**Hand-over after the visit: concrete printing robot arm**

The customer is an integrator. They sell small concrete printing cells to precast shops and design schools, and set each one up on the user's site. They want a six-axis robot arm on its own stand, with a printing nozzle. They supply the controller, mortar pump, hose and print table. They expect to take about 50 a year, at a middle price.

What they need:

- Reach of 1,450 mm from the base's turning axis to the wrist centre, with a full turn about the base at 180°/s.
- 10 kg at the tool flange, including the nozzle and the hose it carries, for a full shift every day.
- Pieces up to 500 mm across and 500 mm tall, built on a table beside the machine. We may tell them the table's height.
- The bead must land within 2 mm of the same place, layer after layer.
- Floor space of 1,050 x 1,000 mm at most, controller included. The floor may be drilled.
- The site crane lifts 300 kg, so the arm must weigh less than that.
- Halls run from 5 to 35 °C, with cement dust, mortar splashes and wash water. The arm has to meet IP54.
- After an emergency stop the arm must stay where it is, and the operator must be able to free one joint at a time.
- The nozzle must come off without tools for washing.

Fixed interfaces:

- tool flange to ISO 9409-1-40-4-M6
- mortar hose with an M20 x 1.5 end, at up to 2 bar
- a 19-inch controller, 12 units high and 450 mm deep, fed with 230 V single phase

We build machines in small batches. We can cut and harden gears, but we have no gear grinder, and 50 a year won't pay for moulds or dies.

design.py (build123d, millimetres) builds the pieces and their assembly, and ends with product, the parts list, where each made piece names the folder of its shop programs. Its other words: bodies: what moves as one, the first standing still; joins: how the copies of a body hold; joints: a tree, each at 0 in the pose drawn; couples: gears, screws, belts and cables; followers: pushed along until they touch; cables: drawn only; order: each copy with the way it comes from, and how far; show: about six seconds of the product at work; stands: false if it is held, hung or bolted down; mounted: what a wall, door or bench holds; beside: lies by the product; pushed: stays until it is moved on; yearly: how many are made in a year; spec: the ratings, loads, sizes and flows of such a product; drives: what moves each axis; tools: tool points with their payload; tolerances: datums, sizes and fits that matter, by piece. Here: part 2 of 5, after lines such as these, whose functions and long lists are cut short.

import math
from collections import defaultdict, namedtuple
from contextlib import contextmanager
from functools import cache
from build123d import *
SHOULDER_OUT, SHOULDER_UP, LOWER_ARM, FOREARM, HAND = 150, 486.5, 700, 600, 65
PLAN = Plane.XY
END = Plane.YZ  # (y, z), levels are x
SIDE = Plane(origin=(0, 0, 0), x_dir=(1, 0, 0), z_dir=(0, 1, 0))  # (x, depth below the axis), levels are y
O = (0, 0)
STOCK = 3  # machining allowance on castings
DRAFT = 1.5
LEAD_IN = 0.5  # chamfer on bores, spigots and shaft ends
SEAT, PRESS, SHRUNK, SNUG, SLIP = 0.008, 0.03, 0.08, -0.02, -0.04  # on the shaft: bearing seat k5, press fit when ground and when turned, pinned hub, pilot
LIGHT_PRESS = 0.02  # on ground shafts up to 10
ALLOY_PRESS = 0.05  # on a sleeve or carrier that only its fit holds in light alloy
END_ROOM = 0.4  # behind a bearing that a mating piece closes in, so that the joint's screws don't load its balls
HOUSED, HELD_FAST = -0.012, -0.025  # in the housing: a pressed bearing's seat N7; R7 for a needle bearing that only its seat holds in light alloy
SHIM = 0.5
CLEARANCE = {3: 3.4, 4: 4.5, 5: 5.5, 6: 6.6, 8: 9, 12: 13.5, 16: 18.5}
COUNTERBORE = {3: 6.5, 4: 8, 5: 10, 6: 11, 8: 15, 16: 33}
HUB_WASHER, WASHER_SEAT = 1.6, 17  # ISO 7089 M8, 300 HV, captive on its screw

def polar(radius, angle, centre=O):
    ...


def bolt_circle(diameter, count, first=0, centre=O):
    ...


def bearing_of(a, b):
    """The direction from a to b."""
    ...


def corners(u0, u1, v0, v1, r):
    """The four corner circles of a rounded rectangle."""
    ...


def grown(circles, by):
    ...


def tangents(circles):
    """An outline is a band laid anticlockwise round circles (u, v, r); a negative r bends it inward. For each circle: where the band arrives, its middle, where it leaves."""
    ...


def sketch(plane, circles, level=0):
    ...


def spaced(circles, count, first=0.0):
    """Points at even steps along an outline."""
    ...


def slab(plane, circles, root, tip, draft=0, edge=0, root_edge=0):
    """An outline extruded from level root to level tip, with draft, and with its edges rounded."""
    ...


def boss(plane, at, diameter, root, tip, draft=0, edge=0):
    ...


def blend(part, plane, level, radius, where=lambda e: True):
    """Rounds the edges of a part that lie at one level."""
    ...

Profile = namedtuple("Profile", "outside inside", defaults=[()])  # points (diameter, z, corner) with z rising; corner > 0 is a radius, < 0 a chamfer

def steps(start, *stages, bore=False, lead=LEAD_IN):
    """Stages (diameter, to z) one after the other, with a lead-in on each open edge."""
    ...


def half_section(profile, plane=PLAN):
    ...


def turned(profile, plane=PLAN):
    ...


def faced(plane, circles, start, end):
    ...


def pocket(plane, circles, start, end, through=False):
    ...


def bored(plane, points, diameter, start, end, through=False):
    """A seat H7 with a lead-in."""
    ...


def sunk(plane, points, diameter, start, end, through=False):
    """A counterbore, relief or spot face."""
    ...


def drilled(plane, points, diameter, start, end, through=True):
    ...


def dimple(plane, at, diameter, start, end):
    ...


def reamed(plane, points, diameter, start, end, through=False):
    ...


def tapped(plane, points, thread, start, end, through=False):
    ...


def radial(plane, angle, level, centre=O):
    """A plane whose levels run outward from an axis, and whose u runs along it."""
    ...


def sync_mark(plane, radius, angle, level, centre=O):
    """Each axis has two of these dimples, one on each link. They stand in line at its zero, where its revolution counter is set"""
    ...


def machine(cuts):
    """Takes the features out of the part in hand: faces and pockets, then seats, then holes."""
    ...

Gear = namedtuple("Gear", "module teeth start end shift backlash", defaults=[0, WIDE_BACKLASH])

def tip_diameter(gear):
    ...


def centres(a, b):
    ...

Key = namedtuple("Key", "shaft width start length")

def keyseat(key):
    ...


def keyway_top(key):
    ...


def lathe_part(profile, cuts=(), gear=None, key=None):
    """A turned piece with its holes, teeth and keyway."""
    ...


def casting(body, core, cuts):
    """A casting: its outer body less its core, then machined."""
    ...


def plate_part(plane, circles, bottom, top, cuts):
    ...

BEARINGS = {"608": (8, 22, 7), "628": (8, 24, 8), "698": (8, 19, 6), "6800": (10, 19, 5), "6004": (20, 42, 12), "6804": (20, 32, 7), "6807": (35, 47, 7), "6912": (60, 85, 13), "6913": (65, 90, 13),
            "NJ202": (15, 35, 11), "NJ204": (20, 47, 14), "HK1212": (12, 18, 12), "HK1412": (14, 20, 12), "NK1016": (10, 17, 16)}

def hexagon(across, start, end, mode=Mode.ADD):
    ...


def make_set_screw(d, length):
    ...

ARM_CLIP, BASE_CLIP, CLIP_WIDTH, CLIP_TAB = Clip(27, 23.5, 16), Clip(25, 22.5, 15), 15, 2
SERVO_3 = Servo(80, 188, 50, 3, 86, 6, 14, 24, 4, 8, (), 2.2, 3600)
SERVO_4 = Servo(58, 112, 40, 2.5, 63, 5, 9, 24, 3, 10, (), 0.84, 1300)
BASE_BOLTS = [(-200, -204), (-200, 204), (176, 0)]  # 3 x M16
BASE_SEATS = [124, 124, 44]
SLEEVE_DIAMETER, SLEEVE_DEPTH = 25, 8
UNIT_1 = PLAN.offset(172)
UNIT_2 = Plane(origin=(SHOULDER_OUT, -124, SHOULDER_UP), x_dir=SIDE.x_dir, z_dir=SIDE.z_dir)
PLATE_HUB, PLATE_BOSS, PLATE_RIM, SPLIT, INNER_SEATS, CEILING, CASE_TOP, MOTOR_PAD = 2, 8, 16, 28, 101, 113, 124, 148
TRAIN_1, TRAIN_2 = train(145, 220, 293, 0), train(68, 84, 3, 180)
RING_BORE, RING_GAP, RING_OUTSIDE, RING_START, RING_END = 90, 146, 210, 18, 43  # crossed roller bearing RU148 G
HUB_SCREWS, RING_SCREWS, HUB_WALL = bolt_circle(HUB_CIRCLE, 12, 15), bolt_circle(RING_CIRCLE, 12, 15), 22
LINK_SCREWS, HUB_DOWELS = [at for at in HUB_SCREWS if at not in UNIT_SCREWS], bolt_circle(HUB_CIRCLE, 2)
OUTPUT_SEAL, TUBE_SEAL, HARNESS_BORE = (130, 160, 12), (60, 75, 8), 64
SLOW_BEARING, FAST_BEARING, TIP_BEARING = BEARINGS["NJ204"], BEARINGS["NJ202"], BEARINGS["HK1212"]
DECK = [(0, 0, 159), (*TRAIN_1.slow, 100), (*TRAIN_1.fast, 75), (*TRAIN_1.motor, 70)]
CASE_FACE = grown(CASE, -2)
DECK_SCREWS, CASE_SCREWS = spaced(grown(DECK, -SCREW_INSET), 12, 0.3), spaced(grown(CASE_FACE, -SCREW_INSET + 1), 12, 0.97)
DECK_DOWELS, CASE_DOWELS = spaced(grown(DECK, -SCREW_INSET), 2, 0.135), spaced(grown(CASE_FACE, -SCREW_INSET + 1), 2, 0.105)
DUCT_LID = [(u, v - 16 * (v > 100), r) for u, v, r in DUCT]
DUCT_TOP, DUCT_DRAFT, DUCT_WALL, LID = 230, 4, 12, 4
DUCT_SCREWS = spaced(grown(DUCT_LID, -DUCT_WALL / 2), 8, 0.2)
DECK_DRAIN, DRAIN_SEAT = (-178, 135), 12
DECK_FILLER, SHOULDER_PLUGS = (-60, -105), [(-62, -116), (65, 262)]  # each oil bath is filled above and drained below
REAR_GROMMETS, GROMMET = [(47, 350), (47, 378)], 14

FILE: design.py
# ---------------------------------------------------------------- the plates that close the gear cases
PLATE_SEAT, PLATE_HUB_RADIUS, STOP_RADIUS, STOP_LUG, STOP_LUG_END = PLATE_RIM + 1.5, 116, 222, 24, -12
DAMPER, DAMPER_LENGTH, DAMPER_FOOT, DAMPER_FOOT_THICK, DAMPER_THREAD = 26, 26, 30, 8, 22  # the stop of axis 3
# A horn on the shoulder plate backs the two pads of axis 2. The arm's flank meets each flat, 3 degrees beyond its travel
ARM_ROOT, HORN_AT, HORN_SLOPE, HORN_END, HORN_TIP = 92, 120, 27, -50, 14
PAD_LENGTH, PAD_WIDTH, PAD_THICK, PAD_PLATE, PAD_LEVER, PAD_LEVEL, PAD_SCREWS = 44, 40, 20, 4, 90, -28, [(0, -11), (0, 11)]
HORN_FACE, HORN_SCREW = ARM_ROOT + PAD_THICK, CASE_SCREWS[-1]
PAD_PLANES = [Plane(radial(PLAN, HORN_AT + way * HORN_SLOPE, PAD_LEVEL).location * Pos(0, way * PAD_LEVER, HORN_FACE)) for way in (1, -1)]


def by_horn(way, out, lever):
    """A place beside one face of the horn: its distance from the axis square to that face, and along it."""
    return polar(lever, HORN_AT + way * (HORN_SLOPE - 90), polar(out, HORN_AT + way * HORN_SLOPE))


HORN = [(*polar((HORN_FACE + 5) / math.cos(math.radians(HORN_SLOPE)), HORN_AT), 5), *((*by_horn(way, HORN_FACE + HORN_TIP, 108), HORN_TIP) for way in (1, -1))]
# A web as thick as the hub ties the horn to it
HORN_WEB, HORN_FILLET = [(*polar(90, HORN_AT - 30), 16), *grown(HORN[1:], -4), (*polar(90, HORN_AT + 30), 16)], 6
PAD_SEATS = [[(*by_horn(way, out, lever), r) for out, lever, r in corners(HORN_FACE - 28, HORN_FACE, 44, 134, 10.1)][::-way] for way in (1, -1)]


def closing_plate_body(circles, gears, bosses):
    with BuildPart() as body:
        add(slab(PLAN, circles, SPLIT + STOCK, PLATE_RIM, DRAFT, edge=3))
        add(boss(PLAN, O, 2 * PLATE_HUB_RADIUS, PLATE_RIM + 1, PLATE_HUB, 10, edge=4))
        add([boss(PLAN, at, d, PLATE_RIM + 1, PLATE_BOSS, 10, edge=3) for at, d in ((gears.slow, 70), (gears.fast, 56), (gears.motor, 32))])
        add(bosses)
        add(boss(PLAN, O, OUTPUT_SEAL[0] + 6, PLATE_HUB, SPLIT + STOCK, 3), mode=Mode.SUBTRACT)
    return body.part


def closing_plate_cuts(circles, gears, screws, dowels):
    cuts = faced(PLAN, grown(circles, 1), SPLIT + STOCK + 1, SPLIT) + bored(PLAN, [O], RING_OUTSIDE + 0.15, SPLIT, RING_START)  # the ring is shifted in this play, against a gauge in the slow shaft's seat, to close the mesh
    cuts += bored(PLAN, [O], OUTPUT_SEAL[1], RING_START, RING_START - OUTPUT_SEAL[2] - 1)
    for at, (bore, outside, width) in ((gears.slow, SLOW_BEARING), (gears.fast, FAST_BEARING), (gears.motor, TIP_BEARING)):
        cuts += bored(PLAN, [at], outside + HOUSED, SPLIT, SPLIT - width) + sunk(PLAN, [at], max(outside - 7, bore + 2), SPLIT - width, SPLIT - width - 1)
    cuts += drilled(PLAN, screws, CLEARANCE[8], SPLIT, PLATE_RIM) + sunk(PLAN, screws, COUNTERBORE[8], PLATE_HUB, PLATE_SEAT)
    return cuts + reamed(PLAN, dowels, 8, SPLIT, PLATE_RIM, True)


RING_THREADS, SYNC_1 = tapped(PLAN, RING_SCREWS, 8, RING_START, PLATE_HUB, True), 45
DECK_PLATE_CUTS = closing_plate_cuts(DECK, TRAIN_1, DECK_SCREWS, DECK_DOWELS) + sunk(PLAN, [DECK_DRAIN], 24, DRAIN_SEAT - STOCK - 1, DRAIN_SEAT)
DECK_PLATE_HOLES = RING_THREADS + tapped(PLAN, [DECK_DRAIN], 16, DRAIN_SEAT, SPLIT, True) + sync_mark(PLAN, PLATE_HUB_RADIUS - 1, SYNC_1, 10)
SHOULDER_PLATE_CUTS = (closing_plate_cuts(CASE_FACE, TRAIN_2, CASE_SCREWS, CASE_DOWELS) + sunk(PLAN, SHOULDER_PLUGS, 24, PLATE_HUB, PLATE_SEAT)
                       + faced(PLAN, grown(HORN, 5), SPLIT + STOCK + 1, SPLIT) + sunk(PLAN, [HORN_SCREW], COUNTERBORE[8], HORN_END, PLATE_HUB)
                       + [cut for seat in PAD_SEATS for cut in pocket(PLAN, seat, HORN_END - 1, PAD_LEVEL + PAD_WIDTH / 2 + 1)])
SHOULDER_PLATE_HOLES = (RING_THREADS + tapped(PLAN, SHOULDER_PLUGS, 16, PLATE_SEAT, SPLIT, True) + sync_mark(PLAN, PLATE_HUB_RADIUS - 1, 0, 10)
                        + [cut for plane in PAD_PLANES for cut in tapped(plane, PAD_SCREWS, 5, 0, 10)])


@cache
def deck_plate_body():
    lug = [(-STOP_RADIUS + way * 8, 0, STOP_LUG / 2 + 1) for way in (-1, 1)]
    return closing_plate_body(DECK, TRAIN_1, [slab(PLAN, lug, PLATE_RIM + 1, STOP_LUG_END, 2, edge=3), boss(PLAN, DECK_DRAIN, 24, PLATE_RIM + 1, DRAIN_SEAT - STOCK, 3)])


@cache
def shoulder_plate_body():
    horn = slab(PLAN, grown(HORN, 4), SPLIT + STOCK, HORN_END, DRAFT, edge=2)
    with BuildPart() as web:
        add([slab(PLAN, grown(HORN_WEB, 20), PLATE_RIM + 1, PLATE_HUB), horn])
        blend(web.part, PLAN, PLATE_HUB, HORN_FILLET, lambda e: horn.distance_to(e) < 0.01)
        add(slab(PLAN, HORN_WEB, PLATE_RIM + 1, PLATE_HUB - HORN_FILLET - 1, DRAFT), mode=Mode.INTERSECT)
    return closing_plate_body(CASE_FACE, TRAIN_2, [horn, web.part])


def make_deck_plate():
    return casting(deck_plate_body(), None, DECK_PLATE_CUTS + DECK_PLATE_HOLES)


def make_shoulder_plate():
    return casting(shoulder_plate_body(), None, SHOULDER_PLATE_CUTS + SHOULDER_PLATE_HOLES)


def make_shoulder_pad():
    """Polyurethane, cast on a steel plate that its screws clamp."""
    with BuildPart() as pad:
        add(slab(PLAN, corners(-PAD_WIDTH / 2, PAD_WIDTH / 2, -PAD_LENGTH / 2, PAD_LENGTH / 2, 4), 0, PAD_THICK, edge=2))
        machine(sunk(PLAN, PAD_SCREWS, COUNTERBORE[5], PAD_THICK, PAD_PLATE) + drilled(PLAN, PAD_SCREWS, CLEARANCE[5], PAD_PLATE, 0))
    return pad.part


def make_damper():
    """A rubber sleeve bonded to a bush of 18 in tempered steel, whose wide foot its screw clamps on the housing."""
    foot = [(DAMPER_FOOT, 0, -LEAD_IN), (DAMPER_FOOT, DAMPER_FOOT_THICK, -LEAD_IN)]
    return lathe_part(Profile([*foot, (DAMPER, DAMPER_FOOT_THICK), (DAMPER, DAMPER_LENGTH, 2)], steps(0, (12.5, DAMPER_LENGTH), bore=True, lead=0)))


def make_oil_plug():
    with BuildPart() as plug:
        revolve(half_section(Profile(steps(-11, (16, 0), (21, 4)))), Axis.Z)
        hexagon(8, -3, 4, Mode.SUBTRACT)
    return plug.part


def make_filler_plug():
    return make_set_screw(16, 10)


# ---------------------------------------------------------------- duct lid and harness guide
ACCESS_AT, ACCESS_BORE = (-166, 152), 40
GUIDE_POSTS, GUIDE_POST_LENGTH = [(48, -28), (-48, -28), (0, 54)], 70
LID_GROMMETS = [(-40, 140), (-66, 150)]
RISER_TOP, DUCT_CLIP_POST = (-SHOULDER_OUT, 141.5), 20  # the harness runs from axis 2 to this point over axis 1, and is clipped half way
DUCT_CLIP_AT = polar(-ARM_CLIP.reach, bearing_of(O, RISER_TOP) + 90, (RISER_TOP[0] / 2, RISER_TOP[1] / 2))
DUCT_LID_CUTS = drilled(PLAN, DUCT_SCREWS, CLEARANCE[5], LID, 0) + drilled(PLAN, GUIDE_POSTS + [DUCT_CLIP_AT], CLEARANCE[6], LID, 0) + drilled(PLAN, LID_GROMMETS, GROMMET, LID, 0)
ACCESS_SEAT = bored(PLAN, [ACCESS_AT], ACCESS_BORE, LID, 0, True)
GUIDE_OUTLINE, GUIDE_SHEET = [(*GUIDE_POSTS[k], 14) for k in (1, 0, 2)], 3
HARNESS_GUIDE_CUTS = drilled(PLAN, GUIDE_POSTS, CLEARANCE[6], GUIDE_SHEET, 0) + sunk(PLAN, [O], 46, GUIDE_SHEET, 0, True)
ACCESS_CAP = Profile([(ACCESS_BORE + SHRUNK, -LID - 1, -1), (ACCESS_BORE + SHRUNK, 0), (60, 0), (58, 13, 4)])


def make_duct_lid():
    return plate_part(PLAN, DUCT_LID, 0, LID, DUCT_LID_CUTS + ACCESS_SEAT)


def make_harness_guide():
    return plate_part(PLAN, GUIDE_OUTLINE, 0, GUIDE_SHEET, HARNESS_GUIDE_CUTS)


def make_access_cap():
    return lathe_part(ACCESS_CAP)


def make_grommet(bore):
    return lathe_part(Profile([(GROMMET + 0.2, -10, -1), (GROMMET + 0.2, 0), (GROMMET + 4, 0), (GROMMET + 4, 3, 1.5)], [(bore, -10), (bore, 3)]))


# ================================================================ base
FOOT_RADIUS, FOOT_BACK, SKIRT_TOP, NECK_RADIUS, NECK_ROOT, NECK_TOP, BASE_WALL = 242, -403, 97, 106, 124, UNIT_1.origin.Z, 23
REAR_BOX, REAR_TOP = corners(FOOT_BACK + 8, -30, -234, 234, 60), 128
TUNNEL, TUNNEL_TOP, TUNNEL_CEILING = corners(FOOT_BACK - STOCK - 2, -60, -172, 172, 16), 144, 129
BASE_CLIP_AT, BASE_CLIP_POST = (-225, BASE_CLIP.reach), 40
FRONT_PAD = corners(196, FOOT_RADIUS + 2, -44, 44, 8)
STOP_PIN_DIAMETER, STOP_PIVOT, STOP_PIN_TAIL, STOP_PIN_TOP, STOP_BOSS_TOP, STOP_DOWEL, STOP_SWING = 20, 50, 34, 178, 106, 10, 12  # the pin is changed after a crash at speed
WINDOW = corners(-136, 136, 20, 124, 12)
PANEL, PANEL_SHEET = corners(-153, 153, 4, 133, 6), 4
PANEL_SCREWS = [(way * 145, z) for way in (-1, 1) for z in (14, 68, 122)]
BASE_RIBS = (60, 110, 250, 300)
STOP_SLOT = corners(STOP_RADIUS - 10.5, STOP_RADIUS + 10.5, -21, 21, 8.1)
BASE_CUTS = (faced(PLAN, [(0, 0, FOOT_RADIUS + 8), (-350, 176, 66), (-350, -176, 66)], -STOCK - 1, 0) + faced(PLAN, [(0, 0, NECK_RADIUS + 2)], NECK_TOP + STOCK + 1, NECK_TOP)
             + bored(PLAN, [O], RING_BORE, NECK_TOP, NECK_TOP - 6) + drilled(PLAN, LINK_SCREWS, CLEARANCE[8], NECK_TOP, NECK_TOP - HUB_WALL - 1)
             + sunk(PLAN, LINK_SCREWS, 20, NECK_TOP - HUB_WALL - STOCK - 1, NECK_TOP - HUB_WALL) + reamed(PLAN, HUB_DOWELS, 10, NECK_TOP, NECK_TOP - 13)
             + [cut for at, seat in zip(BASE_BOLTS, BASE_SEATS) for cut in sunk(PLAN, [at], COUNTERBORE[16], REAR_TOP + 1, seat) + drilled(PLAN, [at], CLEARANCE[16], seat, 0)]
             + bored(PLAN, BASE_BOLTS[:2], SLEEVE_DIAMETER, 0, SLEEVE_DEPTH + 0.5) + pocket(PLAN, STOP_SLOT, STOP_BOSS_TOP + 1, STOP_PIN_TAIL - 3)
             + faced(END, corners(-180, 180, -8, TUNNEL_TOP + 8, 11), FOOT_BACK - 8, FOOT_BACK) + tapped(END, PANEL_SCREWS, 5, FOOT_BACK, FOOT_BACK + 11)
             + reamed(END, [(0, STOP_PIVOT)], STOP_DOWEL, FOOT_RADIUS + 1, FOOT_RADIUS - 50, True))
BASE_HOLES = drilled(PLAN, [BASE_CLIP_AT], CLEARANCE[6], TUNNEL_TOP, TUNNEL_CEILING) + dimple(END, (0, STOP_PIVOT), 18, FOOT_RADIUS + 3, FOOT_RADIUS + 0.5) + sync_mark(PLAN, NECK_RADIUS, SYNC_1, NECK_TOP - 6)
STOP_PIN = Profile(steps(STOP_PIN_TAIL - STOP_PIVOT, (STOP_PIN_DIAMETER, STOP_PIN_TOP - STOP_PIVOT), lead=1.5))
STOP_PIN_CUTS = drilled(END, [O], STOP_DOWEL + 0.2, STOP_PIN_DIAMETER / 2, -STOP_PIN_DIAMETER / 2)


@cache
def base_body():
    with BuildPart() as body:
        skirt = [(2 * FOOT_RADIUS, -STOCK), (2 * FOOT_RADIUS - 9, SKIRT_TOP, 10), (2 * NECK_RADIUS + 2, NECK_ROOT, 8), (2 * NECK_RADIUS - 1, NECK_TOP + STOCK)]
        revolve(half_section(Profile(skirt)), Axis.Z)
        add(slab(PLAN, REAR_BOX, -STOCK, REAR_TOP, 2, edge=10))
        add(slab(PLAN, TUNNEL, -STOCK, TUNNEL_TOP, 1, edge=8))
        add(slab(PLAN, FRONT_PAD, -STOCK, SKIRT_TOP + 2, 1, edge=4))
        add(boss(PLAN, (STOP_RADIUS - 1, 0), 40, 80, STOP_BOSS_TOP, 3, edge=2))
    return body.part


@cache
def base_core():
    with BuildPart() as core:
        inside = 2 * (FOOT_RADIUS - BASE_WALL)
        room = [(inside, -STOCK - 1), (inside - 8, SKIRT_TOP - 18, 8), (2 * (NECK_RADIUS - BASE_WALL), NECK_ROOT - 18, 14), (2 * (NECK_RADIUS - BASE_WALL) - 2, NECK_TOP - HUB_WALL - STOCK, 6)]
        revolve(half_section(Profile(room)), Axis.Z)
        add(slab(PLAN, corners(FOOT_BACK + 30, -52, -212, 212, 44), -STOCK - 1, REAR_TOP - 18, 2, edge=6))
        add(slab(PLAN, corners(FOOT_BACK + 18, -118, -154, 154, 10), -STOCK - 1, TUNNEL_CEILING, 1, edge=6))
        add([slab(PLAN, [(*polar(104, angle), 7), (*polar(FOOT_RADIUS, angle), 7)], REAR_TOP, 30, 1) for angle in BASE_RIBS], mode=Mode.SUBTRACT)
        add([slab(PLAN, [(x, y, 24), (*polar(30, bearing_of(O, (x * (x > 0), y)), (x, y)), 24), ] if x < 0 else [(x, y, 27), (FOOT_RADIUS, 0, 40)], -STOCK - 2, REAR_TOP, -1) for x, y in BASE_BOLTS], mode=Mode.SUBTRACT)
        add(boss(PLAN, O, HARNESS_BORE, NECK_ROOT, NECK_TOP + STOCK + 1))
        add(slab(END, WINDOW, FOOT_BACK + 30, FOOT_BACK - STOCK - 3))
    return core.part


def make_base():
    return casting(base_body(), base_core(), BASE_CUTS + BASE_HOLES)


def make_stop_pin():
    return lathe_part(STOP_PIN, STOP_PIN_CUTS)


# ---------------------------------------------------------------- connector panel, measurement board and battery
# In the panel's own frame u is the base's y, v its z, and z points into the base.
POWER_AT, SIGNAL_AT, USER_AT, AIR_AT, EARTH_AT = (22, 72), (68, 104), (68, 68), (68, 36), (96, 36)
RELEASE_BUTTONS = [(-124 + 21 * k, 32) for k in range(6)]  # one for each axis
RELEASE_LABEL_AT, RELEASE_LABEL, RELEASE_LABEL_THICK = (-72, 71), corners(-48, 48, -25, 25, 3), 0.5  # above the buttons, between the board's posts
POWER_SCREWS = [(POWER_AT[0] + a * 16, POWER_AT[1] + b * 41.5) for a in (-1, 1) for b in (-1, 1)]  # Han 10 B panel housing
ROUND_SOCKET, AIR_SOCKET = 20, 12
BOARD_AT, BOARD_SIZE, BOARD_THICK, BOARD_LIFT = (-72, 84), (120, 72), 1.6, 8
BOARD_HOLES = [(a * (BOARD_SIZE[0] / 2 - 5), b * (BOARD_SIZE[1] / 2 - 5)) for a in (-1, 1) for b in (-1, 1)]
BOARD_POSTS = [(BOARD_AT[0] + u, BOARD_AT[1] + v) for u, v in BOARD_HOLES]
RESOLVER_PLUGS, LINK_PLUG, BATTERY_PLUG = [(x, y) for y in (27, 16) for x in (-32, 0, 32)], (28, -28), (-38, -28)
BATTERY_AT, BATTERY_EARS = (120, 72), [(0, -36), (0, 36)]
BATTERY_SCREWS = [(BATTERY_AT[0] + u, BATTERY_AT[1] + v) for u, v in BATTERY_EARS]
PANEL_CUTS = (drilled(PLAN, PANEL_SCREWS, CLEARANCE[5], PANEL_SHEET, 0) + drilled(PLAN, [EARTH_AT], CLEARANCE[6], PANEL_SHEET, 0) + drilled(PLAN, [SIGNAL_AT, USER_AT], ROUND_SOCKET + 0.5, PANEL_SHEET, 0)
              + drilled(PLAN, [AIR_AT, *RELEASE_BUTTONS], AIR_SOCKET + 0.5, PANEL_SHEET, 0) + pocket(PLAN, corners(POWER_AT[0] - 17, POWER_AT[0] + 17, POWER_AT[1] - 33, POWER_AT[1] + 33, 3), PANEL_SHEET, 0, True))
PANEL_THREADS = tapped(PLAN, POWER_SCREWS + BATTERY_SCREWS, 4, PANEL_SHEET, 0, True) + tapped(PLAN, BOARD_POSTS, 3, PANEL_SHEET, 0, True)
SOCKET_DEPTH, POWER_DEPTH = 16, 24


def make_connector_panel():
    return plate_part(PLAN, PANEL, 0, PANEL_SHEET, PANEL_CUTS + PANEL_THREADS)


def make_measurement_board():
    half_x, half_y = BOARD_SIZE[0] / 2, BOARD_SIZE[1] / 2
    with BuildPart() as board:
        Box(2 * half_x, 2 * half_y, BOARD_THICK, align=(Align.CENTER, Align.CENTER, Align.MIN))
        machine(drilled(PLAN, BOARD_HOLES, 3.2, BOARD_THICK, 0))
    return board.part


def make_board_post():
    with BuildPart() as post:
        hexagon(5.5, 0, BOARD_LIFT)
        add(boss(PLAN, O, 3, 0, -PANEL_SHEET))
        machine(tapped(PLAN, [O], 3, BOARD_LIFT, 2.5))
    return post.part


def make_battery():
    with BuildPart() as pack:
        add(slab(PLAN, corners(-8, 8, -42, 42, 4), 0, 2))
        add(slab(PLAN, corners(-10, 10, -29, 29, 3), 0, 20, edge=2))
        machine(drilled(PLAN, BATTERY_EARS, CLEARANCE[4], 2, 0))
    return pack.part


def make_power_socket():
    """The flange lies on z = 0, the hood's side is +z."""
    with BuildPart() as socket:
        add(slab(PLAN, corners(-21.5, 21.5, -46.5, 46.5, 4), 0, 4))
        add(slab(PLAN, corners(-21, 21, -36, 36, 5), 4, 28))
        add(slab(PLAN, corners(-16, 16, -32, 32, 3), 0, -POWER_DEPTH))
        add(slab(PLAN, corners(-17, 17, -32, 32, 3), 28, 12), mode=Mode.SUBTRACT)
        machine(drilled(PLAN, [(u - POWER_AT[0], v - POWER_AT[1]) for u, v in POWER_SCREWS], CLEARANCE[4], 4, 0))
    return socket.part


def make_round_socket(thread):
    """A keyed socket or an air coupling, with its thread pointing to -z."""
    with BuildPart() as socket:
        revolve(half_section(Profile(steps(-SOCKET_DEPTH, (thread, 0), (1.5 * thread, 3), (1.2 * thread, 10)), steps(-SOCKET_DEPTH, (0, 4), (0.8 * thread, 10), bore=True))), Axis.Z)
        add(boss(PLAN, (0.38 * thread, 0), 0.14 * thread, 4, 9))
    return socket.part


def make_release_button():
    """Its cap lies 4 below the rim of its shroud."""
    return lathe_part(Profile(steps(-SOCKET_DEPTH, (AIR_SOCKET, 0), (17, 9)), steps(-SOCKET_DEPTH, (0, 5), (13, 9), bore=True)))


def make_release_label():
    """Drawn without its print."""
    return plate_part(PLAN, RELEASE_LABEL, 0, RELEASE_LABEL_THICK, [])


def make_panel_nut(thread):
    with BuildPart() as nut:
        hexagon(1.25 * thread, 0, 4)
        Cylinder(thread / 2, 12, mode=Mode.SUBTRACT)
    return nut.part


# ================================================================ lower arm
ARM_INSIDE, ARM_PARTING, ARM_OUTSIDE, ARM_WALL = -128, -168, -208, 8
ROOT_FACE, HEAD_FACE, ARM_COVER_FACE, HEAD_WALL = UNIT_2.origin.Y, -126, -210, 16
HEAD = (LOWER_ARM, 0)
ARM_OUTLINE = [(0, 0, ARM_ROOT), (190, -273, -200), (590, -162, -100), (*HEAD, 73), (590, 162, -100), (190, 273, -200)]
ARM_RIBS = (230, 370, 510)
ELBOW_STOP_RADIUS = 96
ELBOW_LUG, ELBOW_LUG_HEIGHT = [(LOWER_ARM - ELBOW_STOP_RADIUS + 7, way * 15, 10) for way in (-1, 1)], 29
FLANK_PADS = [corners(56, 130, *sorted((way * 64, way * 110)), 8) for way in (-1, 1)]  # the flanks are thick where they meet the pads

HAND_HOLE, HAND_HOLE_AT, SERVICE_COVER, SERVICE_RING = 60, (ARM_RIBS[0], 0), 82, 70  # over the harness clip, under a second service cover
ARM_CLIP_AT, ARM_CLIP_SEAT = (ARM_RIBS[0], 17.5), -164
REDUCER_PILOT, REDUCER_HOLLOW, OUTPUT_RING, OUTPUT_DOWEL = 55, 38, 74, (37, 0)
OUTPUT_SCREWS = bolt_circle(OUTPUT_RING, 8, 22.5)
Dome = namedtuple("Dome", "diameter opening screws height")
ROOT_DOME, HEAD_DOME = Dome(168, 134, 152, 16), Dome(138, 102, 122, 20)
DOME_WALL, DOME_SEAT = 2.5, 5
SYNC_SCREWS, SYNC_ANGLE = (-9, 9), -28  # two tapped holes on the head
SYNC = Plane(origin=(LOWER_ARM, -134, 0), x_dir=(0, 1, 0), z_dir=(math.cos(math.radians(SYNC_ANGLE)), 0, math.sin(math.radians(SYNC_ANGLE))))
LOWER_ARM_CUTS = (faced(SIDE, [(0, 0, 78)], ROOT_FACE + STOCK + 1, ROOT_FACE) + bored(SIDE, [O], RING_BORE, ROOT_FACE, ROOT_FACE - 6) + reamed(SIDE, HUB_DOWELS, 10, ROOT_FACE, ROOT_FACE - 13)
                  + drilled(SIDE, LINK_SCREWS, CLEARANCE[8], ROOT_FACE, ROOT_FACE - HUB_WALL - 1) + sunk(SIDE, LINK_SCREWS, WASHER_SEAT, ROOT_FACE - HUB_WALL - STOCK - 1, ROOT_FACE - HUB_WALL)
                  + sunk(SIDE, [HEAD], 116, HEAD_FACE + STOCK + 1, HEAD_FACE) + bored(SIDE, [HEAD], REDUCER_PILOT, HEAD_FACE, HEAD_FACE - 6)
                  + reamed(SIDE, [(LOWER_ARM + OUTPUT_DOWEL[0], OUTPUT_DOWEL[1])], 8, HEAD_FACE, HEAD_FACE - 11)
                  + drilled(SIDE, bolt_circle(OUTPUT_RING, 8, 22.5, HEAD), CLEARANCE[8], HEAD_FACE, HEAD_FACE - HEAD_WALL - 1)
                  + sunk(SIDE, bolt_circle(OUTPUT_RING, 8, 22.5, HEAD), WASHER_SEAT, HEAD_FACE - HEAD_WALL - STOCK - 1, HEAD_FACE - HEAD_WALL)
                  + faced(SIDE, [(*HAND_HOLE_AT, SERVICE_COVER / 2 + 4)], ARM_COVER_FACE - STOCK - 1, ARM_COVER_FACE)
                  + tapped(SIDE, bolt_circle(SERVICE_RING, 6, 30, HAND_HOLE_AT), 4, ARM_COVER_FACE, ARM_OUTSIDE + ARM_WALL, True)
                  + sunk(SIDE, [ARM_CLIP_AT], 16, ARM_CLIP_SEAT - STOCK - 1, ARM_CLIP_SEAT) + tapped(SIDE, [ARM_CLIP_AT], 6, ARM_CLIP_SEAT, ARM_CLIP_SEAT + 12)
                  + [cut for at, dome in ((O, ROOT_DOME), (HEAD, HEAD_DOME)) for cut in faced(SIDE, [(*at, dome.diameter / 2 + 4)], ARM_COVER_FACE - STOCK - 1, ARM_COVER_FACE)
                     + tapped(SIDE, bolt_circle(dome.screws, 4, 45, at), 4, ARM_COVER_FACE, ARM_COVER_FACE + 9)])
LOWER_ARM_HOLES = (tapped(SYNC, [(-8, v) for v in SYNC_SCREWS], 4, 73, 62, True) + sync_mark(SIDE, 72, -SYNC_ANGLE, ARM_INSIDE - 14, HEAD)
                   + sync_mark(SIDE, ARM_ROOT - 1, 90, ARM_INSIDE - 14))


@cache
def lower_arm_body():
    with BuildPart() as body:
        add(slab(SIDE, ARM_OUTLINE, ARM_PARTING, ARM_INSIDE, 2, edge=9))
        add(slab(SIDE, ARM_OUTLINE, ARM_PARTING, ARM_OUTSIDE, 2, edge=9))
        add(boss(SIDE, O, 150, ARM_INSIDE - 4, ROOT_FACE + STOCK, 5))
        add(boss(SIDE, HEAD, 112, ARM_INSIDE - 4, HEAD_FACE + STOCK, 5))
        add(slab(SIDE, ELBOW_LUG, ARM_INSIDE - 1, ARM_INSIDE + ELBOW_LUG_HEIGHT, 2, edge=3))
        add([boss(SIDE, at, dome.diameter + 3, ARM_PARTING - 10, ARM_COVER_FACE - STOCK, 2) for at, dome in ((O, ROOT_DOME), (HEAD, HEAD_DOME))])
        add(boss(SIDE, HAND_HOLE_AT, SERVICE_COVER + 3, ARM_OUTSIDE + 1, ARM_COVER_FACE - STOCK, 2))
    return body.part


@cache
def lower_arm_core():
    with BuildPart() as core:
        add(slab(SIDE, grown(ARM_OUTLINE, -ARM_WALL - 0.7), ARM_INSIDE - ARM_WALL, ARM_OUTSIDE + ARM_WALL, edge=5, root_edge=5))
        add([slab(SIDE, corners(x - 3.5, x + 3.5, -90, 90, 3), ARM_INSIDE, ARM_INSIDE - ARM_WALL - 12) for x in ARM_RIBS], mode=Mode.SUBTRACT)
        add([boss(SIDE, O, 146, ARM_INSIDE, ROOT_FACE - HUB_WALL - STOCK, 8), boss(SIDE, HEAD, 100, ARM_INSIDE, HEAD_FACE - HEAD_WALL - STOCK, 8)], mode=Mode.SUBTRACT)
        add(boss(SIDE, ARM_CLIP_AT, 17, ARM_INSIDE, ARM_CLIP_SEAT - STOCK, 2), mode=Mode.SUBTRACT)
        add([slab(SIDE, pad, ARM_INSIDE, ARM_OUTSIDE) for pad in FLANK_PADS], mode=Mode.SUBTRACT)
        add(boss(SIDE, HAND_HOLE_AT, HAND_HOLE, ARM_OUTSIDE + ARM_WALL + 4, ARM_COVER_FACE - STOCK - 1))
        add([boss(SIDE, at, dome.diameter + 20, ARM_OUTSIDE, ARM_COVER_FACE + 15) for at, dome in ((O, ROOT_DOME), (HEAD, HEAD_DOME))], mode=Mode.SUBTRACT)
        for at, dome, bore in ((O, ROOT_DOME, HARNESS_BORE), (HEAD, HEAD_DOME, REDUCER_HOLLOW + 2)):
            add([boss(SIDE, at, dome.opening, ARM_PARTING, ARM_COVER_FACE - STOCK - 1), boss(SIDE, at, bore, ARM_PARTING, ROOT_FACE + STOCK + 1)])
    return core.part


def make_lower_arm():
    return casting(lower_arm_body(), lower_arm_core(), LOWER_ARM_CUTS + LOWER_ARM_HOLES)


def make_dome(dome):
    screws, inside = bolt_circle(dome.screws, 4, 45), dome.diameter - 2 * DOME_WALL
    with BuildPart() as cover:
        outside = [(dome.diameter, 0), (dome.diameter - 2, dome.height - 3, dome.height - 5), (40, dome.height, 100)]
        room = [(inside, 0), (inside - 2, dome.height - 3 - DOME_WALL, dome.height - 5 - DOME_WALL), (40, dome.height - DOME_WALL, 100), (0, dome.height - DOME_WALL), (0, dome.height)]
        revolve(half_section(Profile(outside, room)), Axis.Z)
        add([boss(PLAN, at, 12.5, 0, dome.height - 6) for at in screws])
        machine(drilled(PLAN, screws, CLEARANCE[4], DOME_SEAT, 0) + sunk(PLAN, screws, COUNTERBORE[4] + 0.5, dome.height, DOME_SEAT))
    return cover.part


def make_root_dome():
    return make_dome(ROOT_DOME)


def make_head_dome():
    return make_dome(HEAD_DOME)


# ================================================================ elbow: motor, spur stage and hollow cycloidal reducer
# The gear rooms of the elbow, of axis 4 and of the wrist are packed with grease in place of oil
HOUSE_BACK, HOUSE_RIGHT, HOUSE_LEFT, NOSE_FACE, HOUSE_WALL, MOTOR_3_SEAT = -154, -58, 100, 172, 7, -48
ELBOW_PINION, ELBOW_IDLER, ELBOW_GEAR, REDUCER_RATIO = Gear(1.5, 24, -72, -60), Gear(1.5, 54, -71, -61), Gear(1.5, 60, -70, -62), 49
IDLER_ANGLE = 122.7
IDLER_AT = polar(centres(ELBOW_GEAR, ELBOW_IDLER), IDLER_ANGLE)
MOTOR_3_AT = polar(centres(ELBOW_IDLER, ELBOW_PINION), 171, IDLER_AT)
BARREL_END, BARREL, CASE_BACK, GEAR_ROOM = -124, 146, -82, -73
REDUCER_FLANGE, REDUCER_SEAT, REDUCER_BODY, REDUCER_END = 132, -104, 108, -76
REDUCER_SCREWS, INPUT_SCREWS = bolt_circle(120, 8, IDLER_ANGLE + 22.5), bolt_circle(53, 4)
BARREL_SCREWS, BARREL_SCREW_SEAT = bolt_circle(121.5, 8, IDLER_ANGLE)[1:], -97.5
MOTOR_END_SCREWS, MOTOR_END_SEAT = bolt_circle(76, 4, 0, MOTOR_3_AT)[1:], -79
ELBOW_DOWELS = [polar(63, IDLER_ANGLE + 202.5), polar(36, 113, MOTOR_3_AT)]
MOTOR_3_SCREWS = bolt_circle(SERVO_3.holes, 4, 45, MOTOR_3_AT)  # reached from under the hood
ELBOW_CASE = [(*MOTOR_3_AT, 47), (0, 0, BARREL / 2 + 2), (*IDLER_AT, 54)]
SLEEVE_BORE, SLEEVE, SLEEVE_SEAL = 31, 35, (35, 45, 7)
TONGUE_ROOT, TONGUE_END, BUSH_BORE, BUSH_LENGTH, TIE_WIDTH = MOTOR_3_SEAT + STOCK, -35, 26.4, 20, 7.9  # the harness is tied to the sleeve's tongue, over a rubber bush
ELBOW_PORTS = [(radial(SIDE, -80, -66), BARREL / 2 + 2, REDUCER_BODY / 2), (radial(SIDE, 80, -66, IDLER_AT), 54, 44)]  # fresh grease goes in at one and drives the old out at the other
SMALL_BEARING = BEARINGS["6800"]
IDLER_FLOOR = GEAR_ROOM - SMALL_BEARING[2] - END_ROOM  # the idler's bearings slide in their seats

REDUCER_CASE = Profile(steps(REDUCER_SEAT - 12, (REDUCER_FLANGE, REDUCER_SEAT), (REDUCER_BODY + SLIP, REDUCER_END)), steps(REDUCER_SEAT - 12, (96.2, -88), (44.2, REDUCER_END), bore=True, lead=0))
REDUCER_OUTPUT = Profile(steps(HEAD_FACE - 5, (REDUCER_PILOT + SLIP, HEAD_FACE), (96, -88.1)),
                         steps(HEAD_FACE - 5, (SLEEVE_SEAL[1], HEAD_FACE - 5 + SLEEVE_SEAL[2]), (REDUCER_HOLLOW, -114), (44.2, -88.1), bore=True))
REDUCER_INPUT = Profile(steps(-113.9, (44, REDUCER_END + 0.1), (62, ELBOW_GEAR.start), (42 + SLIP, ELBOW_GEAR.start + 4)), steps(-113.9, (SLEEVE + 2, ELBOW_GEAR.start + 4), bore=True))
REDUCER_OUTPUT_THREADS, REDUCER_INPUT_THREADS = tapped(PLAN, OUTPUT_SCREWS, 8, HEAD_FACE, HEAD_FACE + 17), tapped(PLAN, INPUT_SCREWS, 4, ELBOW_GEAR.start, REDUCER_END, True)
INPUT_WHEEL = Profile(steps(ELBOW_GEAR.start, (tip_diameter(ELBOW_GEAR), ELBOW_GEAR.end)), steps(ELBOW_GEAR.start, (42, ELBOW_GEAR.end), bore=True))
INPUT_WHEEL_CUTS = drilled(PLAN, INPUT_SCREWS, CLEARANCE[4], ELBOW_GEAR.end, ELBOW_GEAR.start)
IDLER_WHEEL = Profile(steps(GEAR_ROOM - 5, (10 + SEAT, GEAR_ROOM), (12.5, ELBOW_IDLER.start), (tip_diameter(ELBOW_IDLER), ELBOW_IDLER.end), (12.5, HOUSE_RIGHT), (10 + SEAT, HOUSE_RIGHT + 5)))
ELBOW_HUB = 26
ELBOW_DRIVER = Profile(steps(ELBOW_PINION.start, (tip_diameter(ELBOW_PINION), ELBOW_PINION.end), (ELBOW_HUB, ELBOW_PINION.end + 8)), steps(ELBOW_PINION.start, (SERVO_3.shaft, ELBOW_PINION.end + 8), bore=True))
ELBOW_DRIVER_CUTS = drilled(END, [(0, MOTOR_3_SEAT - SERVO_3.pin_level)], SERVO_3.pin, ELBOW_HUB / 2, -ELBOW_HUB / 2)
HARNESS_SLEEVE = Profile(steps(HEAD_FACE - 8, (SLEEVE, HOUSE_RIGHT - 2), (SLEEVE + 4, HOUSE_RIGHT), (SLEEVE + ALLOY_PRESS, TONGUE_END), lead=0.8), steps(HEAD_FACE - 8, (SLEEVE_BORE, TONGUE_END), bore=True, lead=0.8))
HARNESS_SLEEVE_CUTS = pocket(END, corners(-25, 25, TONGUE_ROOT, TONGUE_END + 8, 5.1), -SLEEVE / 2 - 0.5, 0)
ELBOW_CASE_CUTS = (faced(SIDE, grown(ELBOW_CASE, 1), HOUSE_RIGHT + STOCK + 1, HOUSE_RIGHT) + sunk(SIDE, [IDLER_AT], 88, HOUSE_RIGHT, GEAR_ROOM) + sunk(SIDE, [MOTOR_3_AT], 46, HOUSE_RIGHT, GEAR_ROOM - 1)
                   + bored(SIDE, [IDLER_AT], SMALL_BEARING[1], GEAR_ROOM, IDLER_FLOOR) + sunk(SIDE, [IDLER_AT], 16, IDLER_FLOOR, GEAR_ROOM - 6) + reamed(SIDE, ELBOW_DOWELS, 6, HOUSE_RIGHT, HOUSE_RIGHT - 9)
                   + faced(SIDE, [(0, 0, BARREL / 2 + 2)], BARREL_END - STOCK - 1, BARREL_END) + sunk(SIDE, [O], REDUCER_FLANGE + 2, BARREL_END, REDUCER_SEAT)
                   + bored(SIDE, [O], REDUCER_BODY, REDUCER_SEAT, HOUSE_RIGHT, True) + tapped(SIDE, REDUCER_SCREWS, 6, REDUCER_SEAT, REDUCER_SEAT + 15)
                   + sunk(SIDE, BARREL_SCREWS, COUNTERBORE[6], REDUCER_SEAT, BARREL_SCREW_SEAT) + drilled(SIDE, BARREL_SCREWS, CLEARANCE[6], BARREL_SCREW_SEAT, HOUSE_RIGHT)
                   + sunk(SIDE, MOTOR_END_SCREWS, COUNTERBORE[6], CASE_BACK - 3, MOTOR_END_SEAT) + drilled(SIDE, MOTOR_END_SCREWS, CLEARANCE[6], MOTOR_END_SEAT, HOUSE_RIGHT))
ELBOW_CASE_HOLES = [cut for plane, outside, inside in ELBOW_PORTS for cut in tapped(plane, [O], 8, outside, inside - 1, True)] + sync_mark(SIDE, BARREL / 2, -SYNC_ANGLE - 90, BARREL_END + 5)


def make_reducer_case():
    return lathe_part(REDUCER_CASE, drilled(PLAN, REDUCER_SCREWS, CLEARANCE[6], REDUCER_SEAT, REDUCER_SEAT - 12))


def make_reducer_output():
    return lathe_part(REDUCER_OUTPUT, REDUCER_OUTPUT_THREADS + reamed(PLAN, [OUTPUT_DOWEL], 8, HEAD_FACE, HEAD_FACE + 10))


def make_reducer_input():
    return lathe_part(REDUCER_INPUT, REDUCER_INPUT_THREADS)


def make_input_wheel():
    return lathe_part(INPUT_WHEEL, INPUT_WHEEL_CUTS, ELBOW_GEAR)


def make_idler_wheel():
    return lathe_part(IDLER_WHEEL, gear=ELBOW_IDLER)


def make_elbow_pinion():
    return lathe_part(ELBOW_DRIVER, ELBOW_DRIVER_CUTS, ELBOW_PINION)


def make_harness_sleeve():
    return lathe_part(HARNESS_SLEEVE, HARNESS_SLEEVE_CUTS)


def make_harness_bush():
    return lathe_part(Profile(steps(TONGUE_END - BUSH_LENGTH, (SLEEVE_BORE + 0.3, TONGUE_END)), steps(TONGUE_END - BUSH_LENGTH, (BUSH_BORE, TONGUE_END), bore=True, lead=0)))


def tie_loop(by):
    """Round the tongue, and drawn into the bush on the open side."""
    tongue, bush = (SLEEVE + ALLOY_PRESS) / 2 + by, SLEEVE_BORE / 2 - 0.2 + by
    leaves = 90 + math.degrees(math.acos(bush / tongue))
    arcs = [[polar(tongue, angle) for angle in (-90, 0, 90)], [polar(bush, angle) for angle in (leaves, 180, -leaves)]]
    return Face(Wire([edge for arc, following in zip(arcs, arcs[::-1]) for edge in (Edge.make_three_point_arc(*arc), Edge.make_line(arc[2], following[0]))]))


def make_harness_tie():
    with BuildPart() as tie:
        extrude(tie_loop(0.3), TIE_WIDTH, dir=(0, 0, 1))
        with Locations((SLEEVE / 2 + 1.5, 0, TIE_WIDTH / 2)):
            Box(3, 9, TIE_WIDTH)  # its lock
        extrude(tie_loop(0), TIE_WIDTH, dir=(0, 0, 1), mode=Mode.SUBTRACT)
    return tie.part


@cache
def elbow_case_body():
    with BuildPart() as body:
        add(slab(SIDE, ELBOW_CASE, HOUSE_RIGHT + STOCK, CASE_BACK - 2, DRAFT, edge=4))
        add(boss(SIDE, O, BARREL + 1.5, CASE_BACK + 4, BARREL_END - STOCK, 1))
    return body.part


@cache
def elbow_case_core():
    return turned(Profile(steps(BARREL_END - STOCK - 1, (REDUCER_FLANGE - 4, REDUCER_SEAT - STOCK), (REDUCER_BODY - 2 * STOCK, HOUSE_RIGHT + STOCK + 1), lead=0)), SIDE)


def make_elbow_case():
    return casting(elbow_case_body(), elbow_case_core(), ELBOW_CASE_CUTS + ELBOW_CASE_HOLES)


# ================================================================ axis 4: two spur stages in the nose of the elbow housing
TUBE_GEAR, LAY_PINION = Gear(1, 114, 149, 163, -0.4), Gear(1, 12, 147, 165, 0.4)
LAY_GEAR, ROLL_PINION = Gear(0.8, 88, 137, 147), Gear(0.8, 18, 136, 146)
LAYSHAFT_AT = polar(centres(TUBE_GEAR, LAY_PINION), -56.1)
MOTOR_4_AT, MOTOR_4_TURN = polar(centres(LAY_GEAR, ROLL_PINION), 214, LAYSHAFT_AT), 7  # turned, so that its screws clear the layshaft's bearing; it is screwed on from its own side, and comes out through the belly hatch
BULKHEAD, GEAR_PLATE_SEAT, GEAR_PLATE_FACE = 108, 122, 130
GEAR_ROOM_4 = [(0, 0, 61), (-24, -100, 13), (24, -100, 13), (*LAYSHAFT_AT, 38), (72, -11, -10)]
BULKHEAD_OPENING = [(0, 0, 30), *((*at, 10) for at in bolt_circle(62, 4, 135 + MOTOR_4_TURN, MOTOR_4_AT)[:3])]
GEAR_PLATE_SCREWS, GEAR_PLATE_DOWELS = [(40, 30), (-40, 30), (-41, -36), (54, -66)], [(-20, 42), (60, -42)]  # reamed in one set-up with the collar's dowels
MOTOR_4_SCREWS = bolt_circle(SERVO_4.holes, 4, 45 + MOTOR_4_TURN, MOTOR_4_AT)
COLLAR_SCREWS, COLLAR_DOWELS = [(way * y, z) for way in (-1, 1) for y, z in ((47, 53), (71.5, -12), (52, -104))], [(0, 71), (-62, -70)]
LAY_KEY, LAY_REAR, LAY_BEARING, LAY_REAR_AT = Key(10, 3, 138, 8), BEARINGS["608"], BEARINGS["628"], GEAR_PLATE_FACE - 6
TUBE_REAR, TUBE_BEARING = BEARINGS["6912"], BEARINGS["6913"]  # the front one passes freely over the rear one's seat
SHAFT_SEAL, COLLAR_SEAL, GUARD, GUARD_WALL, GUARD_SEAT = (22, 32, 5), (72, 90, 10), 26, 1, 2
TUBE_START, TUBE_SCREWS, TUBE_BORE = 166, bolt_circle(49, 6), 38
# The wheel seats on the tube's end, and a shim between its rim and the rear inner ring preloads the two bearings.

GEAR_PLATE = grown(GEAR_ROOM_4, -0.3)
GEAR_PLATE_CUTS = (bored(END, [LAYSHAFT_AT], LAY_REAR[1], GEAR_PLATE_FACE, LAY_REAR_AT) + sunk(END, [LAYSHAFT_AT], 18, LAY_REAR_AT, LAY_REAR_AT - 0.6)
                   + bored(END, [O], SHAFT_SEAL[1], GEAR_PLATE_FACE, GEAR_PLATE_FACE - SHAFT_SEAL[2]) + sunk(END, [O], GUARD - 2 * GUARD_WALL, GEAR_PLATE_FACE - 5, GEAR_PLATE_SEAT, True)
                   + bored(END, [O], GUARD + 0.3, GEAR_PLATE_SEAT, GEAR_PLATE_SEAT + GUARD_SEAT)
                   + bored(END, [MOTOR_4_AT], SERVO_4.spigot, GEAR_PLATE_FACE, GEAR_PLATE_SEAT, True) + drilled(END, GEAR_PLATE_SCREWS, CLEARANCE[5], GEAR_PLATE_FACE, GEAR_PLATE_SEAT)
                   + reamed(END, GEAR_PLATE_DOWELS, 6, GEAR_PLATE_FACE, GEAR_PLATE_SEAT, True) + tapped(END, MOTOR_4_SCREWS, SERVO_4.thread, GEAR_PLATE_FACE, GEAR_PLATE_SEAT, True))
LAYSHAFT = Profile(steps(LAY_REAR_AT, (8 + SEAT, LAY_REAR_AT + LAY_REAR[2]), (LAY_KEY.shaft + LIGHT_PRESS, LAY_PINION.start), (tip_diameter(LAY_PINION), LAY_PINION.end), (10, NOSE_FACE), (8 + SEAT, NOSE_FACE + LAY_BEARING[2])))
LAY_WHEEL = Profile(steps(LAY_GEAR.start, (tip_diameter(LAY_GEAR), LAY_GEAR.end), lead=0.3), steps(LAY_GEAR.start, (LAY_KEY.shaft, LAY_GEAR.end), bore=True))
ROLL_DRIVER = Profile(steps(ROLL_PINION.start - 8, (12, ROLL_PINION.start), (tip_diameter(ROLL_PINION), ROLL_PINION.end), lead=0.3), steps(ROLL_PINION.start - 8, (SERVO_4.shaft, ROLL_PINION.end), bore=True, lead=0.3))
ROLL_DRIVER_CUTS = drilled(END, [(0, GEAR_PLATE_SEAT + SERVO_4.pin_level)], SERVO_4.pin, 6, -6)
TUBE_WHEEL = Profile(steps(TUBE_GEAR.start, (tip_diameter(TUBE_GEAR), TUBE_GEAR.end), (68, NOSE_FACE - SHIM)), steps(TUBE_GEAR.start, (TUBE_BORE - 2, TUBE_START), (TUBE_REAR[0] + 0.05, NOSE_FACE - SHIM), bore=True))
TUBE_WHEEL_CUTS = sunk(PLAN, TUBE_SCREWS, COUNTERBORE[5], TUBE_GEAR.start, TUBE_START - 9) + drilled(PLAN, TUBE_SCREWS, CLEARANCE[5], TUBE_START - 9, TUBE_START)


def make_gear_plate():
    return plate_part(END, GEAR_PLATE, GEAR_PLATE_SEAT, GEAR_PLATE_FACE, GEAR_PLATE_CUTS)


def make_layshaft():
    return lathe_part(LAYSHAFT, keyseat(LAY_KEY), LAY_PINION)


def make_lay_wheel():
    return lathe_part(LAY_WHEEL, gear=LAY_GEAR, key=LAY_KEY)


def make_roll_pinion():
    return lathe_part(ROLL_DRIVER, ROLL_DRIVER_CUTS, ROLL_PINION)


def make_tube_wheel():
    return lathe_part(TUBE_WHEEL, TUBE_WHEEL_CUTS, TUBE_GEAR)


# ================================================================ axes 5 and 6: motors on sliding plates, HTD 3M belts, coaxial shafts
# Each motor is on a plate of its own, which slides to tension its belt. With the belt off and three screws out, it is drawn straight out at the back, past the large pulleys.
BELT_SLIDE, BELT_PITCH, PULLEY_WIDTH, MOTOR_PLATE, PLATE_EAR, PLATE_WASHER = 1.5, 3, 11, 8, 7, 1
BeltDrive = namedtuple("BeltDrive", "name small large length centres angle level")
BELTS = {5: BeltDrive("Belt", 18, 60, 243, 59.6, -8, -132), 6: BeltDrive("Short belt", 20, 48, 225, 60, 80, -146)}
PULLEY_5, PULLEY_6 = BELTS[5].level, BELTS[6].level
WRIST_MOTORS = {axis: polar(belt.centres, belt.angle) for axis, belt in BELTS.items()}
MOTOR_SEATS = {axis: belt.level + SERVO_4.shaft_length for axis, belt in BELTS.items()}  # so each belt runs over its motor's shaft
MOTOR_SCREWS = {axis: bolt_circle(SERVO_4.holes, 4, 45, at) for axis, at in WRIST_MOTORS.items()}
PLATE_SCREWS = {5: [(19, -31), (78, 30), (52, 30)], 6: [(51, 54), (51, 78), (-29, 50)]}
MOTOR_PLATES = {5: [(*PLATE_SCREWS[5][0], PLATE_EAR), (*MOTOR_SCREWS[5][3], 6), (*MOTOR_SCREWS[5][0], 6), (*PLATE_SCREWS[5][1], PLATE_EAR), (*PLATE_SCREWS[5][2], PLATE_EAR), (*MOTOR_SCREWS[5][1], 6), (0, 0, -29.2)],
                6: [(*MOTOR_SCREWS[6][3], 5.5), (*PLATE_SCREWS[6][0], PLATE_EAR), (*PLATE_SCREWS[6][1], PLATE_EAR), (*MOTOR_SCREWS[6][0], 5.5), (*MOTOR_SCREWS[6][1], 5.5), (*PLATE_SCREWS[6][2], PLATE_EAR),
                    (*MOTOR_SCREWS[6][2], 5.5), (0, 0, -33)]}
SHAFT_BEARING, OUTER_SHAFT_BORE, INNER_SHAFT, INNER_BODY = BEARINGS["6804"], 14, 10, 12
# The outer shaft is located at its front bearing only. The rear one slides in a web of the housing, where 30 K of warming and the lengths' tolerances move it 0.45 at most.
# The inner shaft's rear bearing slides in the outer pulley.
REAR_BEARING, FLOAT, INNER_FLOAT = -114, 1, 0.3
WEB_FACE, WEB_FLOOR, WEB_FRONT, WEB_HUB = REAR_BEARING - FLOAT, REAR_BEARING + SHAFT_BEARING[2] + FLOAT, -94, 46
OUTER_KEY, PULLEY_KEY = Key(SHAFT_BEARING[0], 3, PULLEY_5 + 8, 8), Key(INNER_SHAFT, 3, PULLEY_6 + 3, 8)  # a small key, for the hollow shaft's wall
GUARD_START, GUARD_END = WEB_FLOOR + 1, GEAR_PLATE_SEAT + GUARD_SEAT - 0.5  # a still tube keeps the harness off the turning shaft


def motor_plate_cuts(axis):
    front, back = MOTOR_SEATS[axis], MOTOR_SEATS[axis] - MOTOR_PLATE
    slots = [cut for at in PLATE_SCREWS[axis] for cut in pocket(END, [(*polar(way * BELT_SLIDE, BELTS[axis].angle, at), CLEARANCE[5] / 2) for way in (-1, 1)], front, back, True)]
    return slots + bored(END, [WRIST_MOTORS[axis]], SERVO_4.spigot, front, back, True) + tapped(END, MOTOR_SCREWS[axis], SERVO_4.thread, front, back, True)


def make_motor_plate(axis):
    return plate_part(END, MOTOR_PLATES[axis], MOTOR_SEATS[axis] - MOTOR_PLATE, MOTOR_SEATS[axis], motor_plate_cuts(axis))


def make_shaft_guard():
    return lathe_part(Profile(steps(GUARD_START, (GUARD, GUARD_END), lead=0), steps(GUARD_START, (GUARD - 2 * GUARD_WALL, GUARD_END), bore=True, lead=0)))


def pulley_diameter(teeth):
    return teeth * BELT_PITCH / math.pi - 0.76


Pulley = namedtuple("Pulley", "teeth start profile holes key", defaults=[(), None])


def motor_pulley(belt, seat):
    """Of steel, shrunk on the motor's shaft and pinned; the peak of 1.3 N m shears the pin with 0.3 of the 6 kN that it bears."""
    start, end, rim = belt.level, seat - SERVO_4.spigot_length - 0.5, round(pulley_diameter(belt.small) + 4.5)
    outside = steps(start - 1, (rim, start), (pulley_diameter(belt.small), start + PULLEY_WIDTH), (rim, end), lead=0)
    inside = steps(start - 1, (SERVO_4.shaft + SNUG - LIGHT_PRESS, end), bore=True)
    return Pulley(belt.small, start, Profile(outside, inside), drilled(END, [(0, seat - SERVO_4.pin_level)], SERVO_4.pin, rim / 2, -rim / 2))


MOTOR_PULLEYS = {axis: motor_pulley(belt, MOTOR_SEATS[axis]) for axis, belt in BELTS.items()}
OUTER_PULLEY = Pulley(BELTS[5].large, PULLEY_5, Profile(steps(PULLEY_5, (pulley_diameter(BELTS[5].large), PULLEY_5 + PULLEY_WIDTH), (30, REAR_BEARING - 0.5), (23.5, REAR_BEARING), lead=0),
                                                        steps(PULLEY_5, (19, PULLEY_5 + 5 + INNER_FLOAT), (16, PULLEY_5 + 6), (SHAFT_BEARING[0] + SEAT - PRESS, REAR_BEARING), bore=True, lead=0.3)), key=OUTER_KEY)
INNER_PULLEY = Pulley(BELTS[6].large, PULLEY_6, Profile(steps(PULLEY_6, (pulley_diameter(BELTS[6].large), PULLEY_6 + PULLEY_WIDTH), (18, PULLEY_5 - 0.5), (13.5, PULLEY_5), lead=0),
                                                        steps(PULLEY_6, (INNER_SHAFT - SNUG, PULLEY_5), bore=True, lead=0.3)), key=PULLEY_KEY)


def make_pulley(wheel):
    with BuildPart() as pulley:
        revolve(half_section(wheel.profile), Axis.Z)
        add([Solid.make_cylinder(0.95, PULLEY_WIDTH, Plane(origin=(*at, wheel.start))) for at in bolt_circle(pulley_diameter(wheel.teeth) - 0.5, wheel.teeth)], mode=Mode.SUBTRACT, clean=False)
        machine(wheel.holes)
        if wheel.key:
            with Locations((0, 0, wheel.key.start - 2)):
                Box(keyway_top(wheel.key), wheel.key.width, 20, align=(Align.MIN, Align.CENTER, Align.MIN), mode=Mode.SUBTRACT)
    return pulley.part


def make_belt(drive):  # drawn without its teeth
    wheels = [(0, 0, pulley_diameter(drive.large) / 2), (drive.centres, 0, pulley_diameter(drive.small) / 2)]
    with BuildPart() as belt:
        extrude(sketch(PLAN, grown(wheels, 1.3), 1), PULLEY_WIDTH - 2, dir=(0, 0, 1))
        extrude(sketch(PLAN, wheels), PULLEY_WIDTH, dir=(0, 0, 1), mode=Mode.SUBTRACT)
    return belt.part


# ================================================================ elbow housing
# x, belly, left edge of the roof, ridge, radius of the roof's right shoulder
HOUSE_ROWS = [(HOUSE_BACK - STOCK, -135, 92, 100, 54), (-115, -137, 91, 107, 46), (-60, -141, 72, 108, 38), (0, -146, 55, 102, 40), (60, -149, 40, 94, 46), (105, -144, 29, 87, 50), (130, -131, 22, 82, 52)]
ROOF_RADIUS, ROOF_CROWN = 110, 6
WING_FRONT = Plane(origin=(92, HOUSE_LEFT, 25), z_dir=(-0.55, -0.8, -0.24))
ROOF_STEP, ROOF_STEP_AT = [(58, 62, 8), (86, 66, 9), (58, 82, 8)], -34
RATING_PAD, RATING_PLANE = corners(-31, 31, -15, 15, 3), Plane(origin=(130, -6, 85.5), x_dir=(1, 0, -0.09), z_dir=(0.09, 0, 1))  # the flat for the rating plate
WING_SCREWS = [((90, 17), 102), ((90, -50), 120)]  # each on its seat; they close two threads for the user's equipment
NOSE = [(-38, -79, 42), (38, -79, 42), (0, 0, 81)]
NOSE_ROWS = [(50, -28), (90, -9), (130, -1), (NOSE_FACE + STOCK, 0)]
MOTOR_TUNNEL = corners(MOTOR_3_AT[0] - 43, MOTOR_3_AT[0] + 58, MOTOR_3_AT[1] - 43, MOTOR_3_AT[1] + 43, 9)
HOOD_ROOT = [(-141, 24, 12), (-50, 28, 12), (-50, 119, 12), (-137, 119, 12), (-142, 113, 11.5)]
HOOD_END, HOOD_HEIGHT, HOOD_WALL = [(-146, 38, 12), (-60, 42, 12), (-58, 109, 12), (-122, 109, 12), (-147, 78, 12)], 52, 2.5
HOOD_SCREWS, HOOD_EAR = [(-120, 6), (-32, 36), (-32, 122)], 4
SERVICE_AT, SERVICE_OPENING, SERVICE_SCREWS = (18, 89), 56, bolt_circle(SERVICE_RING, 6, 30)
USER_SOCKETS, AIR_COUPLING = [(-133, -54), (-63, -31)], (-97, -47)
MOUNTING_BOSSES, MOUNTING_FACE = [(8, -14), (62, -14)], HOUSE_LEFT + 4
# A hand goes in at the belly hatch to the plugs of motors 3 and 4, the harness tie and the loops of motors 5 and 6
HATCH, HATCH_RIM, HATCH_FACE, HATCH_SHEET = corners(-50, 104, -36, 64, 14), 12, -153, 3
HATCH_SCREWS = [(x, y) for x in (-36, 27, 90) for y in (-42, 70)] + [(-56, 14), (110, 14)]
HATCH_COVER, HATCH_COVER_CUTS = grown(HATCH, HATCH_RIM - 0.5), drilled(PLAN, HATCH_SCREWS, CLEARANCE[4], HATCH_SHEET, 0)
# The web for the rear bearing and the lugs for the motor plates, each with the level of its plate's seat
LUG_DEPTH, LUG_RELIEF, LUG_SEAT = 14, 2, 12
LUGS = [([(HOUSE_RIGHT, -27, 10), (*PLATE_SCREWS[5][0], PLATE_EAR), (0, 0, WEB_HUB / 2 - 2), (HOUSE_RIGHT, 13, 10)], MOTOR_SEATS[5]),
        *(([(*at, PLATE_EAR), (*polar(50, toward, at), PLATE_EAR)], MOTOR_SEATS[axis]) for axis, at, toward in ((5, PLATE_SCREWS[5][2], 0), (6, PLATE_SCREWS[6][0], 90), (6, PLATE_SCREWS[6][2], 180)))]
ELBOW_DAMPER, ELBOW_DAMPER_SEAT = (ELBOW_STOP_RADIUS, 0), -87  # the lug on the lower arm meets it 2 degrees beyond the travel


def house_outline(belly, edge, ridge, shoulder):
    right, left = HOUSE_RIGHT + 2, HOUSE_LEFT - 2
    eave, top = (left - 12, edge - 12, 12), (right + shoulder, ridge - shoulder, shoulder)
    (_, _, a), (b, _, _) = tangents([eave, top])
    crown = polar(ROOF_CROWN - ROOF_RADIUS, bearing_of(a, b) - 90, ((a[0] + b[0]) / 2, (a[1] + b[1]) / 2))
    return [(right + 16, belly + 16, 16), (left - 16, belly + 16, 16), eave, (*crown, ROOF_RADIUS), top]


REAR_COVER = grown(house_outline(-52, *HOUSE_ROWS[0][2:]), -0.5)
REAR_SCREWS, REAR_RIM, REAR_FLANGE = spaced(grown(REAR_COVER, -4.2), 6, 0.3), 8.5, 3
